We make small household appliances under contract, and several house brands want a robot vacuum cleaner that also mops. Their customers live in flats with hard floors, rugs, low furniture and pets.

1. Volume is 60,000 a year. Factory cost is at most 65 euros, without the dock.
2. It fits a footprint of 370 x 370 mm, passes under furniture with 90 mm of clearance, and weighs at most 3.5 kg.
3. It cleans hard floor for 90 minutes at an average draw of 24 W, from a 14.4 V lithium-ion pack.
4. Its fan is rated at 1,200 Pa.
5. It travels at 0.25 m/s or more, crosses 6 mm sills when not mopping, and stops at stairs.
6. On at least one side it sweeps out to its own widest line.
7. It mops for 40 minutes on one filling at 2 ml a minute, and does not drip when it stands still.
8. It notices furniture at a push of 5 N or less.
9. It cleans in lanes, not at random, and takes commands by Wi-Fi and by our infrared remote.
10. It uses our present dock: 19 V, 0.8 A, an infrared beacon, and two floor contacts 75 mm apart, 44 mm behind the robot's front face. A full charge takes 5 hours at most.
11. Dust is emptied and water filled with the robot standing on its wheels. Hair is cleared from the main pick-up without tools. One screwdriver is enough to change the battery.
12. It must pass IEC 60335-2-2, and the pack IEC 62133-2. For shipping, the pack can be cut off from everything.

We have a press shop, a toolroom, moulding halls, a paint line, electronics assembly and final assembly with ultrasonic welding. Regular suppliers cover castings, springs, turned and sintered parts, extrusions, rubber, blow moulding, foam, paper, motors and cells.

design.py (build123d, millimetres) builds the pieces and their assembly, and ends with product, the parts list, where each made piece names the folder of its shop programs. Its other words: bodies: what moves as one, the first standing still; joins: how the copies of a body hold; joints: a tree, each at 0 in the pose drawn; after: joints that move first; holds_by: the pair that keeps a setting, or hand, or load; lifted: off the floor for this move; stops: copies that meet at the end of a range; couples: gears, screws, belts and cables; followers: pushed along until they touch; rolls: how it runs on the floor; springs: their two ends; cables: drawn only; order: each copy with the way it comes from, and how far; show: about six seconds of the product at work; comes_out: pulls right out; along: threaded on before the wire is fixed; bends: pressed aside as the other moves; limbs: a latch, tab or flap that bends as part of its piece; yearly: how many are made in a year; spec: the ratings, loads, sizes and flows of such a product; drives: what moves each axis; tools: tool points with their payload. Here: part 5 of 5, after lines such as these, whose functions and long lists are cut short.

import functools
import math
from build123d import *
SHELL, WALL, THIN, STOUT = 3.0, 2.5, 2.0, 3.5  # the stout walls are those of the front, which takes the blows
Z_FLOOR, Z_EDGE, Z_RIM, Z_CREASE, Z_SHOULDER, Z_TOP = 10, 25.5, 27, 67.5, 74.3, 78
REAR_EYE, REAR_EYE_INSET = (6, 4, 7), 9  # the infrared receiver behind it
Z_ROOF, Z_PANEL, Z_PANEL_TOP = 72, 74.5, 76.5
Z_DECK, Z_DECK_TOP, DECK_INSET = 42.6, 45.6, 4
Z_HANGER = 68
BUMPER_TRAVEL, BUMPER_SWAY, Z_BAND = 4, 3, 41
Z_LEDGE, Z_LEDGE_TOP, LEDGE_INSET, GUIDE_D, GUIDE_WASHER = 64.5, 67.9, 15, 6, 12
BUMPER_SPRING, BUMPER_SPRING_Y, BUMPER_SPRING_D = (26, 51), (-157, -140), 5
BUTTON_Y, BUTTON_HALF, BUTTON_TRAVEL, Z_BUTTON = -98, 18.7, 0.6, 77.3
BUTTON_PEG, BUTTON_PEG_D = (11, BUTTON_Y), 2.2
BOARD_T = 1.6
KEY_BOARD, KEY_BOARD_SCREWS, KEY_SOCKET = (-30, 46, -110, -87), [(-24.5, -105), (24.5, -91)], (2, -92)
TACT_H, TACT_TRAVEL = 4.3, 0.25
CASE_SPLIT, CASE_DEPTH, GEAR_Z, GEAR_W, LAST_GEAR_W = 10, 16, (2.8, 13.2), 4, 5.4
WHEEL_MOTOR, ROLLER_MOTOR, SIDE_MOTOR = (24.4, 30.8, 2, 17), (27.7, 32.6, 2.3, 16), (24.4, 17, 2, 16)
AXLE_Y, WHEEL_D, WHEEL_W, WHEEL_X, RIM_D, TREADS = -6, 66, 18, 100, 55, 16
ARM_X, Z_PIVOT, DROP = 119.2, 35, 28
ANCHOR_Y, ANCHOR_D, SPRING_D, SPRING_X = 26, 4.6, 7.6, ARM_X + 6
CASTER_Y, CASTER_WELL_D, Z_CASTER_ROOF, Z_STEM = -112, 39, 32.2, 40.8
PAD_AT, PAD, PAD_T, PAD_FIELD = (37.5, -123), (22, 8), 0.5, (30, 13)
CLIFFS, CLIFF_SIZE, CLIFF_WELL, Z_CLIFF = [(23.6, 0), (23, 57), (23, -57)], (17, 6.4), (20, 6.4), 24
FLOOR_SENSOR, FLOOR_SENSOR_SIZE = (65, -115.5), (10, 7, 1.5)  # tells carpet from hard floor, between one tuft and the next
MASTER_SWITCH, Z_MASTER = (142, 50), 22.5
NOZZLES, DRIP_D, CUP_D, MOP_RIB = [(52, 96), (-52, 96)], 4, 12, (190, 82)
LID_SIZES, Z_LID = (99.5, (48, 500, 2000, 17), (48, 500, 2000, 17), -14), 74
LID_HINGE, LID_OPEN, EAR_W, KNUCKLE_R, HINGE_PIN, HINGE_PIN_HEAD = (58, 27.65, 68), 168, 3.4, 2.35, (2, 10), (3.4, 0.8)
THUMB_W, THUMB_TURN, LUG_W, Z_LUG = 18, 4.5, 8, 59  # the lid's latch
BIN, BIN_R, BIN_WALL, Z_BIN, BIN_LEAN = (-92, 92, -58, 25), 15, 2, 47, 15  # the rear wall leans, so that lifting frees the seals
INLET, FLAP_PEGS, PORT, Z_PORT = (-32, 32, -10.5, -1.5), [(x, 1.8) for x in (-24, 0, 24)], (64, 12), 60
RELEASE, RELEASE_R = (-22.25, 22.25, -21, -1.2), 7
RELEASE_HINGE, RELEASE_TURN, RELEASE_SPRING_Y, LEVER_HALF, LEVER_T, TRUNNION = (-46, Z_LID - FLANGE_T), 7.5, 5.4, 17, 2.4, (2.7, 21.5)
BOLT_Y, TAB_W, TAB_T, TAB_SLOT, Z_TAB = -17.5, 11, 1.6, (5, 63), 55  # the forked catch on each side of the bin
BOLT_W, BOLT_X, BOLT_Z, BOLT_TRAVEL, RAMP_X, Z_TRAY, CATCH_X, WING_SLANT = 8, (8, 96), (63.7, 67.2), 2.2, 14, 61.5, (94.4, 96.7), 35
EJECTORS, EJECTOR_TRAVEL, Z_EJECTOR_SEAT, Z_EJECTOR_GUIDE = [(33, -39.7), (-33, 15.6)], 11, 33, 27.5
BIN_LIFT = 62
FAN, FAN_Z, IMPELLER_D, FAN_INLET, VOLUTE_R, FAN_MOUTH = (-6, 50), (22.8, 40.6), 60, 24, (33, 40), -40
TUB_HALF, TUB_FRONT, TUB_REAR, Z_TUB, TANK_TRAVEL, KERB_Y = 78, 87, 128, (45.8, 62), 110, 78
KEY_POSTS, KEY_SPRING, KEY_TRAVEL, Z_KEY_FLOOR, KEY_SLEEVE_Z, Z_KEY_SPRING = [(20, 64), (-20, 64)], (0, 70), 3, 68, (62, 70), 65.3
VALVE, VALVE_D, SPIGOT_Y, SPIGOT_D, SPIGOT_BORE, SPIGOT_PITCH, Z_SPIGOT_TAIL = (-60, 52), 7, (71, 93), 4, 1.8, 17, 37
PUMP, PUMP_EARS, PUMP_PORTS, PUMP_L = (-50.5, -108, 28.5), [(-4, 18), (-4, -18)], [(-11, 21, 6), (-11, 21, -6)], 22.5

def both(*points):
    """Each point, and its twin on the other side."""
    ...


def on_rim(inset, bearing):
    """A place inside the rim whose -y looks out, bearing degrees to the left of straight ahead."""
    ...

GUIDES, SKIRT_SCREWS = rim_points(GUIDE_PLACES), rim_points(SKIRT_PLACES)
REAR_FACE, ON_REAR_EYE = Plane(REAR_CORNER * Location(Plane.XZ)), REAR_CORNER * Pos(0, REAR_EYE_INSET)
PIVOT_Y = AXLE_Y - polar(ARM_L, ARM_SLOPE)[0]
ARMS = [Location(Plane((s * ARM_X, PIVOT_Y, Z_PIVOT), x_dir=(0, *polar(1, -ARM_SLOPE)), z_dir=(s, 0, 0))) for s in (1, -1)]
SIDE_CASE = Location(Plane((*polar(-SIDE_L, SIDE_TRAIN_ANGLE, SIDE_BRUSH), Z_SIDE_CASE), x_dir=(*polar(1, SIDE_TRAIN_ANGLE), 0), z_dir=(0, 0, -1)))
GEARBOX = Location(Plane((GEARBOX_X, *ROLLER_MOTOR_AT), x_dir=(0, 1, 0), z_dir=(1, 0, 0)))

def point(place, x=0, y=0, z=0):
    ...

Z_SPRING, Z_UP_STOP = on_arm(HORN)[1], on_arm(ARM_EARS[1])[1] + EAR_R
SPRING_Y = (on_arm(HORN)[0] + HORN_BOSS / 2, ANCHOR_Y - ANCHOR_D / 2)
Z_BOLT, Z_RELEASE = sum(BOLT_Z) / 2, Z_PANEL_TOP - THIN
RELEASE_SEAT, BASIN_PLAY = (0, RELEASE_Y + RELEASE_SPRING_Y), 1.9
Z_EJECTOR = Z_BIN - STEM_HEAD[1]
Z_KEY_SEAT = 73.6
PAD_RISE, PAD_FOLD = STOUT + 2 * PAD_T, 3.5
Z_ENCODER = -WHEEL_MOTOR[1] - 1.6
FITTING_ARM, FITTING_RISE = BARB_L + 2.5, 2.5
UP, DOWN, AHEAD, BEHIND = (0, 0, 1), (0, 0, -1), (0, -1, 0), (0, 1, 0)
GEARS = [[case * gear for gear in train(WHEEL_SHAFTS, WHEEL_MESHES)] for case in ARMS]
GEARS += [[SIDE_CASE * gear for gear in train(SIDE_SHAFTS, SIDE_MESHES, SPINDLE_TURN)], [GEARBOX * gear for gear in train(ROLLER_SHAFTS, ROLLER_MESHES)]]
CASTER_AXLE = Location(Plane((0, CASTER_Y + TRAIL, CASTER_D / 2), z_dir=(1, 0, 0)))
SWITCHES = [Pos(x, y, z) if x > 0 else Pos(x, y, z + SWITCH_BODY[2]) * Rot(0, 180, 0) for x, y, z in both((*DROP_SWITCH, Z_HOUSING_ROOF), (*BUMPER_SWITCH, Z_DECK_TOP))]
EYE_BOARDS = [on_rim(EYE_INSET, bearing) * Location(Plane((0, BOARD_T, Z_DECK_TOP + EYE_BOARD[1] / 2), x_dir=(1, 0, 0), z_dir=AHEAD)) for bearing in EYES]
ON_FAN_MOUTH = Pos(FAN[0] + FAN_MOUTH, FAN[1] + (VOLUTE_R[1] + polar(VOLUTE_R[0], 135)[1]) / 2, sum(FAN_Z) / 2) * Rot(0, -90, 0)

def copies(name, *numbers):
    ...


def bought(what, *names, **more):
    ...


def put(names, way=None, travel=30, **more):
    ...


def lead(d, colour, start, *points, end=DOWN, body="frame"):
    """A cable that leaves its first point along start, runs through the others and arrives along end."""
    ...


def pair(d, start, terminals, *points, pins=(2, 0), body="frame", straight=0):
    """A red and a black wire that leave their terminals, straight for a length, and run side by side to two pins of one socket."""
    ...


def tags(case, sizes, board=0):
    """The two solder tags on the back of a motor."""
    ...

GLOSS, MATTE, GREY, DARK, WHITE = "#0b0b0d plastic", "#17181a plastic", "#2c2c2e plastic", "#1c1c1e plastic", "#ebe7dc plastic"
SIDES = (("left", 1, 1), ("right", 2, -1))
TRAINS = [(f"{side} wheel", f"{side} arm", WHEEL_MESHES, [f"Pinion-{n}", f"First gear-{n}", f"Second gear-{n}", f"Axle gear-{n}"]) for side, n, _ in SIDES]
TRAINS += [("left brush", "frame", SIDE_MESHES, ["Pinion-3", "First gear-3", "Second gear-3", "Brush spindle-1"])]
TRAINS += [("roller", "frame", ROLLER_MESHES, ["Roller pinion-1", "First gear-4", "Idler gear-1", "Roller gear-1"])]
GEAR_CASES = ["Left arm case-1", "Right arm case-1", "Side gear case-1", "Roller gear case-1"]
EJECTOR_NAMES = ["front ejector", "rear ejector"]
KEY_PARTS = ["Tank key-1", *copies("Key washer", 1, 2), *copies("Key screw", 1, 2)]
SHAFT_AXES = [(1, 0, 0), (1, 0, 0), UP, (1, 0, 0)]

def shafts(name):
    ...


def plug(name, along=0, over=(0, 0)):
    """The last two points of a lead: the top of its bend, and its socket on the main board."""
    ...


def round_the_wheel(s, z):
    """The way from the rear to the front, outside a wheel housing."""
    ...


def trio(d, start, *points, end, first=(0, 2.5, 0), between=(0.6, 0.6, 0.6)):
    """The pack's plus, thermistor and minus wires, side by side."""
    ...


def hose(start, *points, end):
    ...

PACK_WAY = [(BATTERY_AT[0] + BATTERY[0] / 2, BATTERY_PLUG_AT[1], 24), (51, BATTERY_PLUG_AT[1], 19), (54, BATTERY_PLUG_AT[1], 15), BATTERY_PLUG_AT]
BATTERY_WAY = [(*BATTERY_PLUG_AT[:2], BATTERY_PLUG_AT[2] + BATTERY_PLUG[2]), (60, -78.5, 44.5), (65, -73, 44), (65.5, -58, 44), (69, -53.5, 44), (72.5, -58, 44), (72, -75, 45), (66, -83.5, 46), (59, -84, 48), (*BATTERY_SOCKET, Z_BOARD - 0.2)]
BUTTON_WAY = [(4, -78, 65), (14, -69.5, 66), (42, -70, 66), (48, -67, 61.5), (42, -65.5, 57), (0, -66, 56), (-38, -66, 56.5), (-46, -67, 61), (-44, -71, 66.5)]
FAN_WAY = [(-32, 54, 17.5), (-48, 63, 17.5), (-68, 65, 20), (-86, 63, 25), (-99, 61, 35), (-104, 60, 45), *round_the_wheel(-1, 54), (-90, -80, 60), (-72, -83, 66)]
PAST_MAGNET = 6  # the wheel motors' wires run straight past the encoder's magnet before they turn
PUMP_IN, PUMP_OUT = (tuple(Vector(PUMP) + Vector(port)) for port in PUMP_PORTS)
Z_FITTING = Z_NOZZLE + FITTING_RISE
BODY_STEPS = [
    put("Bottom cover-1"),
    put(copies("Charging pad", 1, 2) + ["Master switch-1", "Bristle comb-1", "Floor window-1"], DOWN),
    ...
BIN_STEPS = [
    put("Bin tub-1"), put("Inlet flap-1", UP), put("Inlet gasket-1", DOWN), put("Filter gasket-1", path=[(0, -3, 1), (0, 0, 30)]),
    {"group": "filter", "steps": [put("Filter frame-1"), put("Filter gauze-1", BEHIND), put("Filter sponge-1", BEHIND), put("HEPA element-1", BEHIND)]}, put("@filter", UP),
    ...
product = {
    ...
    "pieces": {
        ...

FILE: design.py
        **bought("brushless blower motor 14.4 V 12 W 15000 rpm 1200 Pa with driver and speed signal", "Impeller", finish=WHITE, material="PBT", grams=38),
        **bought("peristaltic pump with 310 gear motor 14.4 V 1 W, 2 ml/min, barbs for 2 mm hose", "Pump", finish=WHITE, material="PBT", grams=50),
        **bought("silicone cross-slit valve grommet for a 7 mm hole and a 4 mm spigot", "Tank valve", finish="grey rubber", material="silicone", grams=0.3),
        **bought("barbed tee for 2 mm hose", "Hose tee", finish=WHITE, material="PP", grams=0.2),
        **bought("barbed elbow for 2 mm hose", "Hose elbow", finish=WHITE, material="PP", grams=0.2),
        **bought("self-adhesive soft foam sealing strip 3.2 x 2, 540 long", "Lid seal", finish="dark grey foam", material="foam", grams=0.2),
        **bought("keyed wire-to-wire connector, 3 poles, 2.5 pitch, 5 A, both halves", "Battery plug", finish="black plastic", material="PA6", grams=1.2),
        **bought("oil-filled sintered bronze bush 3 x 6 x 4", "Bush", finish="bronze", material="sintered bronze", grams=0.55),
        **bought("half-length grooved pin ISO 8741 3 x 12, hardened", "Journal pin", finish="steel", material="steel", grams=0.65),
        **bought("Hall encoder board 3.3 V, two channels, for a 370 motor", "Encoder board", finish="green plastic", material="FR4", grams=2),
        **bought("ferrite encoder magnet 12 x 3, 14 poles, with a push-on hub", "Encoder magnet", finish="black plastic", material="ferrite", grams=1.5),
        **bought("lithium-ion pack 4S1P 18650 14.4 V 3200 mAh with protection board and thermistor", "Battery", finish="#1f4fb8 plastic", material="cells", grams=210),
        **bought("subminiature microswitch with lever 30 V 1 A", "Microswitch", finish="black plastic", material="PBT", grams=0.8),
        **bought("subminiature microswitch with lever 30 V 1 A", "Switch lever", finish="stainless steel", material="stainless spring steel 301", grams=0.1, flexible=True),
        **bought("tact switch 6 x 6 x 4.3, 12 V 50 mA", "Tact switch", "Tact plunger", finish="black plastic", material="PBT", grams=0.15),
        **bought("SWITCH rocker", "Master switch"),
        **bought("snap-in infrared cliff sensor 3.3 V, emitter and receiver", "Cliff sensor", finish=GLOSS, material="PC", grams=2),
        **bought("optical floor sensor 3.3 V, infrared", "Floor sensor", finish="black plastic", material="PC", grams=1),
        **bought("infrared receiver 38 kHz 3.3 V, open collector, with lead", "Rear receiver", finish="black plastic", material="PC", grams=0.4),
        **bought("pleated HEPA element H11 143 x 19 x 6.5", "HEPA element", finish="white paper", material="paper", grams=5),
        **bought("nylon filter gauze, 100 mesh", "Filter gauze", finish="light grey plastic", material="fabric", grams=0.5),
        **bought("nylon bristle strip, 11 high", "Bristle row", finish="#4a4a4c plastic", material="PA6", grams=2),
        **bought("nylon bristle strip, 6 high", "Bristle comb", finish="#303032 plastic", material="PA6", grams=1),
        **bought("nylon bristle tuft with ferrule, 65 long", "Bristle tuft", finish=GLOSS, material="PA6", grams=0.4),
        **bought("rubber washer 9 x 5.2 x 1.5", "Fan grommet", finish="black rubber", material="rubber", grams=0.1),
        **bought("BEARING 688", "Bearing outer ring", "Bearing inner ring"),
        **bought("shielded ball bearing MR128ZZ 8 x 12 x 3.5", "Roller bearing outer ring", "Roller bearing inner ring", finish="steel", material="steel", grams=0.5),
        **bought("hardened pin 2 x 14, knurled for 1.5 at one end", "Gear pin", finish="steel", material="steel", grams=0.34),
        **bought("DIN6799 3.2", "Ejector clip"),
        **bought("wide washer DIN 9021, 2.7 x 8 x 0.8", "Anchor washer", "Key washer", "Fan washer", finish="zinc steel", material="steel", grams=0.28),
        **bought("penny washer 3.2 x 12 x 0.8", "Guide washer", finish="zinc steel", material="steel", grams=0.66),
        **bought("ISO7045 M2.5x5", "Motor screw"),  # with a locking patch on its thread
        **bought("TAPPING 2.9x25", "Shell screw"),
        **bought("TAPPING 2.9x9.5", "Chassis screw", "Module screw", "Wheel screw", "Guide screw"),
        **bought("TAPPING 2.2x19", "Side case screw"),
        **bought("TAPPING 2.2x13", "Switch screw"),
        **bought("TAPPING 2.2x9.5", "Skirt screw", "Case screw", "Fan screw", "Anchor screw", "Pump screw"),
        **bought("TAPPING 2.2x6.5", "Panel screw", "Board screw", "Duct screw", "Door screw", "Hub screw", "Key screw", "Spigot screw"),
    },
    "bodies": {
        "frame": ["Bottom cover-1"],
        **{f"{side} arm": [f"{side.capitalize()} arm case-1", f"{side.capitalize()} arm cover-1", f"Wheel motor-{n}", f"Encoder board-{n}", f"Bearing outer ring-{n}", *copies("Gear pin", 2 * n - 1, 2 * n),
                           *copies("Motor screw", 2 * n - 1, 2 * n), *copies("Case screw", 3 * n - 2, 3 * n - 1, 3 * n)] for side, n, _ in SIDES},
        **{shaft: [gear] for name, _, _, gears in TRAINS for shaft, gear in zip(shafts(name)[1:3], gears[1:3])},
        **{f"{side} wheel rotor": [f"Wheel rotor-{n}", f"Pinion-{n}", f"Encoder magnet-{n}"] for side, n, _ in SIDES},
        **{f"{side} wheel": [f"{name}-{n}" for name in ("Axle gear", "Bearing inner ring", "Wheel hub", "Tyre", "Wheel screw")] for side, n, _ in SIDES},
        "left brush rotor": ["Side rotor-1", "Pinion-3"],
        "left brush": ["Brush spindle-1", "Brush hub-1", "Hub screw-1", *copies("Bristle tuft", 1, 2, 3)],
        "roller rotor": ["Roller rotor-1", "Roller pinion-1"],
        "roller": ["Roller gear-1", "Roller tube-1", "Roller blades-1", "Drive plug-1", "Idle plug-1", "Roller bearing inner ring-1", *copies("Journal pin", 1, 2), *copies("Bristle row", 1, 2), *copies("Felt washer", 1, 2)],
        "impeller": ["Impeller-1"],
        "caster": ["Caster fork-1", "Caster axle-1", "Caster stem-1"],
        "caster roller": ["Caster roller-1"],
        "bumper": ["Bumper-1", "Bumper window-1", "Bumper skirt-1", "Rub strip-1", *(f"{name}-{n}" for name in ("Guide washer", "Guide screw", "Skirt screw") for n in (1, 2, 3, 4))],
        "button": ["Button-1"],
        "tact plunger": ["Tact plunger-1"],
        "bin": [f"{name}-1" for name in ("Bin tub", "Inlet flap", "Inlet gasket", "Filter frame", "Filter gauze", "Filter sponge", "HEPA element", "Filter gasket")] + copies("Hinge pin", 1, 2),
        "bin lid": [f"{name}-1" for name in ("Bin lid", "Lid seal", "Latch tray", "Bolt spring", "Release spring")],
        "release pad": ["Release pad-1"],
        **{f"{side} bolt": [f"Bin bolt-{n}"] for side, n, _ in SIDES},
        **{name: [f"Ejector pin-{n}", f"Ejector clip-{n}"] for n, name in enumerate(EJECTOR_NAMES, 1)},
        "tank": ["Tank top-1", "Tank tub-1", "Fill plug-1", "Key spring-1", "Tank valve-1"],
        "key": KEY_PARTS,
    },
    "joins": [
        ["Light guide-1", "Top panel-1", "glue"], ["Bumper window-1", "Bumper-1", "glue"], ["Rub strip-1", "Bumper skirt-1", "glue"],
        ["Rear window-1", "Top shell-1", "glue"], ["Rear receiver-1", "Chassis-1", "glue"], ["Floor window-1", "Bottom cover-1", "glue"],
        ["Mop plate-1", "Bottom cover-1", "snap"], ["Mop pad-1", "Mop plate-1", "glue"],
        *[[pad, "Bottom cover-1", "stake"] for pad in copies("Charging pad", 1, 2)],  # the pads' tabs are folded over
        ["Master switch-1", "Bottom cover-1", "press"],  # it snaps in on sprung wings of its own, which are not drawn
        *[[sensor, "Bottom cover-1", "snap"] for sensor in copies("Cliff sensor", 1, 2, 3)],
        ["Floor sensor-1", "Bottom cover-1", "glue"], ["Bristle comb-1", "Bottom cover-1", "glue"], ["Caster axle-1", "Caster fork-1", "press"], ["Caster stem-1", "Caster fork-1", "press"],
        *[join for side, n, _ in SIDES for join in (
            [f"Pinion-{n}", f"Wheel rotor-{n}", "press"], [f"Encoder magnet-{n}", f"Wheel rotor-{n}", "press"], [f"Encoder board-{n}", f"Wheel motor-{n}", "solder"],
            [f"Bearing outer ring-{n}", f"{side.capitalize()} arm case-1", "press"], [f"Tyre-{n}", f"Wheel hub-{n}", "overmould"],
            [f"Bristle row-{n}", "Roller tube-1", "glue"], [f"Guard wire-{n}", "Roller frame-1", "glue"], [f"Hinge pin-{n}", "Bin tub-1", "press"])],
        *[[f"Ejector clip-{n}", f"Ejector pin-{n}", "snap"] for n in (1, 2)],
        *[[pin, case, "press"] for k, case in enumerate(GEAR_CASES) for pin in copies("Gear pin", 2 * k + 1, 2 * k + 2)],
        ["Pinion-3", "Side rotor-1", "press"], ["Hose tee-1", "Bottom cover-1", "press"], ["Hose elbow-1", "Bottom cover-1", "press"],
        ["Roller bearing outer ring-1", "Roller gear case-1", "press"], ["Journal pin-1", "Roller gear-1", "press"], ["Journal pin-2", "Idle plug-1", "press"],
        ["Bush-1", "Roller gear cover-1", "press"], ["Bush-2", "Roller cap-1", "press"],
        *[[tuft, "Brush hub-1", "glue"] for tuft in copies("Bristle tuft", 1, 2, 3)],
        ["Roller pinion-1", "Roller rotor-1", "press"], ["Roller blades-1", "Roller tube-1", "overmould"], ["Drive plug-1", "Roller tube-1", "glue"], ["Idle plug-1", "Roller tube-1", "glue"],
        ["Felt washer-1", "Drive plug-1", "glue"], ["Felt washer-2", "Idle plug-1", "glue"], ["Floor lip-1", "Roller frame-1", "glue"], ["Roller frame-1", "Bottom cover-1", "snap"],
        ["Fan gasket-1", "Fan-1", "glue"], ["Exhaust foam-1", "Chassis-1", "glue"], ["Tact switch-1", "Button board-1", "solder"],
        ["Lid seal-1", "Bin lid-1", "glue"], ["Inlet flap-1", "Bin tub-1", "glue"], ["Inlet gasket-1", "Bin tub-1", "glue"], ["Port gasket-1", "Fan duct-1", "glue"],
        ["Filter gasket-1", "Bin tub-1", "glue"], ["HEPA element-1", "Filter frame-1", "glue"], ["Fill plug-1", "Tank tub-1", "press"], ["Tank valve-1", "Tank tub-1", "press"],
        ["Latch tray-1", "Bin lid-1", "weld"], ["Tank tub-1", "Tank top-1", "weld"],  # ultrasonic; the energy directors are not drawn
    ],
    "joints": [
        *[{"name": f"{side} suspension", "type": "hinge", "on": "frame", "moves": f"{side} arm", "at": (s * (WHEEL_X + WHEEL_W / 2), PIVOT_Y, Z_PIVOT), "axis": (-1, 0, 0), "range": [0, DROP], "lifted": True} for side, _, s in SIDES],
        *[{"name": shaft, "type": "hinge", "on": carrier, "moves": shaft, "at": point(gear, z=GEAR_Z[0]), "axis": axis}
          for (name, carrier, _, _), gears, axis in zip(TRAINS, GEARS, SHAFT_AXES) for shaft, gear in zip(shafts(name), gears)],
        {"name": "fan", "type": "hinge", "on": "frame", "moves": "impeller", "at": (*FAN, FAN_Z[0] - 6), "axis": UP},
        {"name": "caster swivel", "type": "hinge", "on": "frame", "moves": "caster", "at": (0, CASTER_Y, Z_CASTER_ROOF), "axis": UP},
        {"name": "caster roller", "type": "hinge", "on": "caster", "moves": "caster roller", "at": point(CASTER_AXLE), "axis": (1, 0, 0)},
        {"name": "bumper", "type": "slide", "on": "frame", "moves": "bumper", "at": (0, GUIDES[0][1], Z_LEDGE), "axis": BEHIND, "range": [0, BUMPER_TRAVEL]},
        {"name": "button", "type": "slide", "on": "frame", "moves": "button", "at": (0, BUTTON_Y, Z_PANEL), "axis": DOWN, "range": [0, BUTTON_TRAVEL]},
        {"name": "tact", "type": "slide", "on": "frame", "moves": "tact plunger", "at": (0, BUTTON_Y, Z_HANGER + 3), "axis": DOWN, "range": [0, TACT_TRAVEL]},
        # The bolts hold the bin down; once they are drawn, the ejectors raise it and a hand carries it
        {"name": "bin lift", "type": "slide", "on": "frame", "moves": "bin", "at": (0, LID_SIZES[3], Z_BIN), "axis": UP, "range": [0, BIN_LIFT], "comes_out": True, "holds_by": "hand", "after": {"release": RELEASE_TURN}},
        {"name": "bin lid", "type": "hinge", "on": "bin", "moves": "bin lid", "at": (0, *LID_HINGE[1:]), "axis": (-1, 0, 0), "range": [0, LID_OPEN], "holds_by": "hand",
         "after": {"release": RELEASE_TURN, "bin lift": BIN_LIFT, "thumb latch": THUMB_TURN}},
        {"name": "release", "type": "hinge", "on": "bin lid", "moves": "release pad", "at": (0, *RELEASE_HINGE), "axis": (-1, 0, 0), "range": [0, RELEASE_TURN]},
        *[{"name": f"{side} bolt", "type": "slide", "on": "bin lid", "moves": f"{side} bolt", "at": (s * 2 * RELEASE[1], BOLT_Y, Z_BOLT), "axis": (-s, 0, 0), "range": [0, BOLT_TRAVEL]} for side, _, s in SIDES],
        *[{"name": name, "type": "slide", "on": "frame", "moves": name, "at": (*place, Z_EJECTOR_SEAT), "axis": UP, "range": [0, EJECTOR_TRAVEL]} for name, place in zip(EJECTOR_NAMES, EJECTORS)],
        {"name": "tank slide", "type": "slide", "on": "frame", "moves": "tank", "at": (0, TUB_FRONT, Z_TUB[0]), "axis": BEHIND, "range": [0, TANK_TRAVEL], "comes_out": True, "after": {"key": KEY_TRAVEL}},
        {"name": "key", "type": "slide", "on": "tank", "moves": "key", "at": (*KEY_SPRING, Z_KEY_FLOOR), "axis": DOWN, "range": [0, KEY_TRAVEL]},
    ],
    "limbs": [{"name": "thumb latch", "of": "Bin lid-1", "box": [(-THUMB_W, BIN[2] - 4, Z_LUG - 5), (THUMB_W, BIN[2], Z_LID - 0.5)], "at": (0, BIN[2] - 1, Z_LID - 0.5), "axis": (-1, 0, 0), "range": [0, THUMB_TURN]}],
    "stops": [stop for side, _, _ in SIDES for stop in (
        {"joint": f"{side} suspension", "at": 0, "between": [f"{side.capitalize()} arm cover-1", f"{side.capitalize()} wheel housing-1"]},
        {"joint": f"{side} suspension", "at": DROP, "between": [f"{side.capitalize()} arm case-1", f"{side.capitalize()} wheel housing-1"]})],
    "couples": [{"follows": shafts(name)[k], "drive": shafts(name)[k + 1], "ratio": -meshes[k][1][1] / meshes[k][0][1], "between": gears[k : k + 2]} for name, _, meshes, gears in TRAINS for k in (2, 1, 0)],
    "followers": [
        *[{"joint": f"{side} bolt", "between": [f"Bin bolt-{n}", "Release pad-1"], "toward": -1} for side, n, _ in SIDES],
        *[{"joint": name, "between": [f"Ejector pin-{n}", "Bin tub-1"], "toward": 1} for n, name in enumerate(EJECTOR_NAMES, 1)],
        {"joint": "tact", "between": ["Tact plunger-1", "Button-1"], "toward": -1},
    ],
    "bends": [["Switch lever-1", "Left arm case-1"], ["Switch lever-2", "Right arm case-1"], ["Switch lever-3", "Bumper-1"], ["Switch lever-4", "Bumper-1"]],
    "springs": [
        *[{"copy": f"Wheel spring-{n}", "from": [f"{side} arm", (s * SPRING_X, SPRING_Y[0], Z_SPRING)], "to": ["frame", (s * SPRING_X, SPRING_Y[1], Z_SPRING)]} for side, n, s in SIDES],
        *[{"copy": f"Bumper spring-{n}", "from": ["bumper", (s * BUMPER_SPRING[0], BUMPER_SPRING_Y[0], BUMPER_SPRING[1])], "to": ["frame", (s * BUMPER_SPRING[0], BUMPER_SPRING_Y[1], BUMPER_SPRING[1])]} for _, n, s in SIDES],
        {"copy": "Release spring-1", "from": ["bin lid", (*RELEASE_SEAT, Z_TRAY)], "to": ["release pad", (*RELEASE_SEAT, Z_RELEASE)]},
        {"copy": "Bolt spring-1", "from": ["right bolt", (-BOLT_X[0], BOLT_Y, Z_BOLT)], "to": ["left bolt", (BOLT_X[0], BOLT_Y, Z_BOLT)]},
        *[{"copy": f"Ejector spring-{n}", "from": ["frame", (*place, Z_EJECTOR_SEAT)], "to": [name, (*place, Z_EJECTOR)]} for n, (name, place) in enumerate(zip(EJECTOR_NAMES, EJECTORS), 1)],
        {"copy": "Key spring-1", "from": ["tank", (*KEY_SPRING, Z_KEY_SPRING)], "to": ["key", (*KEY_SPRING, Z_KEY_SEAT)]},
        *[{"copy": f"Button spring-{n}", "from": ["frame", (*peg, Z_HANGER)], "to": ["button", (*peg, Z_BUTTON - THIN)]} for n, peg in enumerate(both(BUTTON_PEG), 1)],
    ],
    # Wheel motor: 3.5 mN m rated and 13 at stall, through 56:1 at 75%. Roller motor: 7.5, and 17 where its driver cuts out, through 7.3:1 at 80%.
    # Side motor: 1 and 4, through 44:1 at 70%. Fan: 7 W on the shaft at 15000 rpm.
    "drives": [
        *[{"joint": f"{side} wheel", "by": [f"Wheel motor-{n}", f"Wheel rotor-{n}"], "rated": 0.147, "peak": 0.54, "speed": 480} for side, n, _ in SIDES],
        {"joint": "left brush", "by": ["Side motor-1", "Side rotor-1"], "rated": 0.03, "peak": 0.12, "speed": 900},
        {"joint": "roller", "by": ["Roller motor-1", "Roller rotor-1"], "rated": 0.044, "peak": 0.1, "speed": 7500},
        {"joint": "fan", "by": ["Fan-1", "Impeller-1"], "rated": 0.0045, "peak": 0.01, "speed": 90000},
    ],
    "tools": [{"on": "Bin tub-1", "at": (0, LID_SIZES[3], Z_BIN + 10), "payload_kg": 0.2}],
    "rolls": {"along": AHEAD, "wheels": [["left wheel", "Tyre-1"], ["right wheel", "Tyre-2"], ["caster roller", "Caster roller-1"]]},
    # Supply rails
    #   Dock, 19 V 0.8 A, for a charge of 5 hours at most: charging pads -> "dock" socket -> step-down charger, 0.74 A and then 16.8 V -> motor rail -> master switch -> fuse -> pack.
    #   The charger runs from the dock alone, so it wakes a flat pack; the controller, on the same rail, reads its current and can only hold it off.
    #   Pack, 14.4 V 3200 mAh: coupling and battery socket (with the thermistor's wire) -> 5 A fuse -> master switch -> motor rail, 1.6 A on a hard floor, 4 A peak.
    #   Logic, 3.3 V 0.4 A: step-down converter on the motor rail -> controller, gyroscope, Wi-Fi module, encoders and sensors.
    # Loads and inputs, each on the socket of that name
    #   Wheel motors, 0.12 A on a hard floor, 0.25 A rated and 0.6 A peak each: an H-bridge each; "left wheel" and "right wheel" also carry the two Hall signals.
    #   Roller motor, 0.4 A on a hard floor, 0.75 A rated, cut off at 1.5 A, and side motor, 0.07 A, cut off at 0.18 A: a low-side switch with a shunt each.
    #   Pump, 0.07 A: a low-side switch. It runs only while the robot mops, and shuts the water off at rest.
    #   Fan, 0.8 A: its own driver, with speed demand and speed signal. There are no brakes.
    #   Cliff sensor, eye board, bumper switch and drop switch of each side: "left sensors", "right sensors". Middle cliff sensor, middle eye board and floor sensor: "front sensors".
    #   Rear receiver, for the dock's beacon and the remote: "right sensors", where its open collector shares the eye board's beacon line.
    #   Button and Wi-Fi lamp: "button". The button pauses all drives; the master switch cuts them.
    # The cores of each signal lead are drawn as one cable, and the plugs at the ends of the leads are not drawn
    "cables": [
        *trio(1.3, (1, 0, 0), *PACK_WAY, end=UP, between=(0, 1, 0)),
        *trio(1.3, UP, *BATTERY_WAY, end=UP),
        *pair(1.5, UP, [(MASTER_SWITCH[0], MASTER_SWITCH[1] + y, Z_MASTER + 17.1) for y in (-3.5, 3.5)], (130, 58, 39.5), (112, 60, 38.5), (106, 60, 46), *round_the_wheel(1, 53), (90, -80, 60), (66, -84, 68), *plug("master switch", over=(9, -3)), pins=(2.5, 0)),
        *pair(1.2, BEHIND, tags(GEARBOX, ROLLER_MOTOR), (45.5, 50, 29), (48, 60, 31), (56, 66, 34), (90, 62, 36), (101, 60, 45), *round_the_wheel(1, 56),
             (90, -76, 62), (60, -81, 69), *plug("roller", over=(9, -2))),
        *pair(1.2, (-1, 0, 0), [(FAN[0] - 17, FAN[1] + y, FAN_Z[0] - 4.5) for y in (-1, 1)], *FAN_WAY, *plug("fan", -2, (-6, -2))),
        lead(1.4, "blue", (-1, 0, 0), (FAN[0] - 17, FAN[1], FAN_Z[0] - 3), *((x, y, z + 1.6) for x, y, z in FAN_WAY), *plug("fan", 2, (-8, -2))),
        *pair(1, BEHIND, [(KEY_SOCKET[0] + x, KEY_SOCKET[1] + 4, Z_HANGER - BOARD_T - 1.8) for x in (-0.6, -1.9)], *BUTTON_WAY, *plug("button", -1, (-2, 1)), pins=(1.25, 0)),
        lead(1.4, "white", BEHIND, (KEY_SOCKET[0] + 1.25, KEY_SOCKET[1] + 4, Z_HANGER - BOARD_T - 1.8), *((x + 1, y + 1, z - 1.2) for x, y, z in BUTTON_WAY), *plug("button", 1.25, (-1, 2))),
        *pair(1, UP, tags(SIDE_CASE, SIDE_MOTOR), (49, -124, 55.3), (54, -127.5, 57.5), (51, -124, 62.5), *plug("left brush", over=(4, 1))),
        *pair(1, (1, 0, 0), [(PUMP[0] + PUMP_L + 1.6, PUMP[1] + s * (SIDE_MOTOR[0] - 8) / 2, PUMP[2]) for s in (1, -1)], (-24.5, -112, 37), (-28, -124, 39), (-38, -131, 40), (-41, -132, 50), (-41, -130, 59), *plug("pump", over=(0, -1))),
        # Silicone hose 2 x 3.5, pushed over the barbs: from the spigot to the pump, and from the pump to the two nozzles
        hose(DOWN, (VALVE[0], SPIGOT_Y[0], Z_SPIGOT_TAIL), (-66, 68, 28), (-78, 52, 31), (-91, 32, 32), (-93, 0, 32), (-92.5, -28, 31.5), (-84, -42, 26.5), (-76, -56, 23), (-75, -70, 25), (-67, -80, 32), PUMP_IN, end=AHEAD),
        hose(BEHIND, PUMP_OUT, (-67, -80, 21), (-75, -70, 18.5), (-77, -56, 18.5), (-87, -43, 20.5), (-93, -33, 24), (-93, -20, 27.5), (-93, -4, 27.5), (-92, 28, 22), (-88, 50, 16.5), (-85, 75, 16.5), (-78, 92, 18.5), (-70, 96, 21),
             (NOZZLES[1][0] - FITTING_ARM, NOZZLES[1][1], Z_FITTING), end=(1, 0, 0)),

        hose((1, 0, 0), (NOZZLES[1][0] + FITTING_ARM, NOZZLES[1][1], Z_FITTING), (0, 99, Z_FITTING), (NOZZLES[0][0] - FITTING_ARM, NOZZLES[0][1], Z_FITTING), end=(1, 0, 0)),
        lead(1.4, "yellow", tuple(-REAR_FACE.z_dir), point(ON_REAR_EYE, y=REAR_EYE[1] / 2, z=Z_DECK - 4), (-109, 104, 38.5), (-107, 80, 38.5), (-107, 64, 39.5), (-108, 59.5, 47), *round_the_wheel(-1, 58.5), (-92, -92, 64),
             *plug("right sensors", -2, (-5, 1))),
        lead(1.6, "white", UP, point(on_rim(*CLIFFS[0]), z=Z_CLIFF + 4), (0, -135, 38), (0, -133, 50), (0, -130.5, 60), *plug("front sensors", over=(0, -3))),
        lead(1.6, "yellow", BEHIND, point(EYE_BOARDS[0], x=4, y=-5), (4, -134, 54), (4, -130.5, 60), *plug("front sensors", 3, (0, -3))),
        lead(1.6, "green", (-1, 0, 0), (FLOOR_SENSOR[0] - FLOOR_SENSOR_SIZE[0] / 2 - 1, FLOOR_SENSOR[1], Z_FLOOR + STOUT + 2.5), (54, -120, 16), (52.5, -130, 16.5), (52, -135.5, 22), (51, -136.5, 32), (44, -137.5, 39), (22, -135, 38), (6, -132, 38.5), (2, -131.5, 45), (-2.5, -132, 53), (-3, -130.5, 60), *plug("front sensors", -3, (0, -3))),
        *[cable for side, n, s in SIDES for cable in (
            *pair(1.2, (-s, 0, 0), tags(ARMS[n - 1], WHEEL_MOTOR, 1.2), (s * 76, -68, 36), (s * 76, -78, 42), (s * 77, -82, 52), (s * 78, -84, 61), *plug(f"{side} wheel", 4, (s * 6, 1)), pins=(0, 2), body=f"{side} arm", straight=PAST_MAGNET),
            lead(2, "blue", (-s, 0, 0), (s * (ARM_X + Z_ENCODER - 1.2), PIVOT_Y - 8.5, Z_PIVOT + 3), (s * 79, -75, 41), (s * 80, -82, 52), (s * 80, -85, 61), *plug(f"{side} wheel", -2, (s * 7, 2)), body=f"{side} arm"),
            lead(1.4, "red" if s > 0 else "black", UP, (s * (PAD_AT[0] + 9), PAD_AT[1], Z_FLOOR + PAD_RISE - PAD_T), (s * 47.5, -128, 16.5), (s * 49, -135, 20), (s * 48.5, -138, 29), (s * 41, -139.5, 37), (s * 20, -138.5, 38.5), (s * 7, -136, 39), (s * 3.5, -135, 46), (8 + s, -133, 53), (20, -130.5, 60 + s),
                 *plug("dock", -1 - s, (-3, -2))),
            lead(1.6, "white", UP, point(on_rim(*CLIFFS[n]), z=Z_CLIFF + 4), (s * 119, -89.5, 37), (s * 114, -91.5, 42.5), (s * 109, -92.5, 51), (s * 90, -98, 60), *plug(f"{side} sensors", 2, (s * 6, 1))),
            lead(1.6, "yellow", (-s * 0.67, 0.74, 0), point(EYE_BOARDS[n], y=-5), (s * 92, -104.5, 56), (s * 78, -100, 60), *plug(f"{side} sensors", 0, (s * 4, 2))),
            lead(1.4, "green", BEHIND, point(SWITCHES[n + 1], y=5.75, z=2.9), (s * 72, -123, 52), (s * 73, -118, 61), *plug(f"{side} sensors", -4, (s * 2, -4))),
            lead(1.4, "grey", UP, point(SWITCHES[n - 1], x=-5, y=5.2, z=2.9), (s * 103, -47, 61), (s * 100, -70, 59.5), (s * 88, -92, 61), *plug(f"{side} sensors", 4, (s * 6, 2))))],
    ],
    "order": [
        {"group": "body", "steps": BODY_STEPS},
        {"group": "bin", "steps": BIN_STEPS},
        # As bin and body go together, the bridges push the bolts back by their wedges
        {"group": "robot", "steps": [put("@bin"), put("@body", DOWN, BIN_LIFT, aside={f"Bin bolt-{n}": (-s * BOLT_TRAVEL, 0, 0) for _, n, s in SIDES})]},
        {"group": "tank", "steps": [put("Tank top-1"), put("Key spring-1", UP), put("Tank key-1", UP), put(copies("Key washer", 1, 2), DOWN), put(copies("Key screw", 1, 2), DOWN), put("Tank tub-1", DOWN),
                                    put(["Tank valve-1", "Fill plug-1"], AHEAD, 12)]},
        # Last, the tank and the body slide together, and the bay's wall presses the key down by its ramp
        put("@tank"), put("@robot", AHEAD, TANK_TRAVEL + 10, aside={name: (0, 0, -KEY_TRAVEL) for name in KEY_PARTS}),
    ],
    "show": [
        {"move": {"button": BUTTON_TRAVEL}, "seconds": 0.3}, {"move": {"button": 0}, "seconds": 0.2},
        {"move": {"roll": 350, "roller": 2160, "left brush": -1080, "fan": 5400}, "seconds": 2.5, "steady": True},
        {"move": {"bumper": BUMPER_TRAVEL}, "seconds": 0.3}, {"move": {"bumper": 0, "roll": 290}, "seconds": 0.6},
        {"move": {"release": RELEASE_TURN, "key": KEY_TRAVEL}, "seconds": 0.4}, {"move": {"bin lift": 35, "tank slide": 70}, "seconds": 1},
        {"move": {"bin lift": 0, "tank slide": 0}, "seconds": 0.8}, {"move": {"release": 0, "key": 0}, "seconds": 0.3},
    ],
    # The air is listed from behind the filter. It comes from the roller, up the throat, past the flap and through the filter, and leaves by the vents
    "spec": {"size": [330, 330, 78], "grams": 3000, "volts": 14.4, "watts": 24, "run_hours": 1.5,
             "flows": [{"of": "air", "bar": 0.012, "in": (FAN[0], BIN[3] + 5, Z_PORT), "out": point(ON_FAN_MOUTH, z=-3), "bore": 8}]},
}
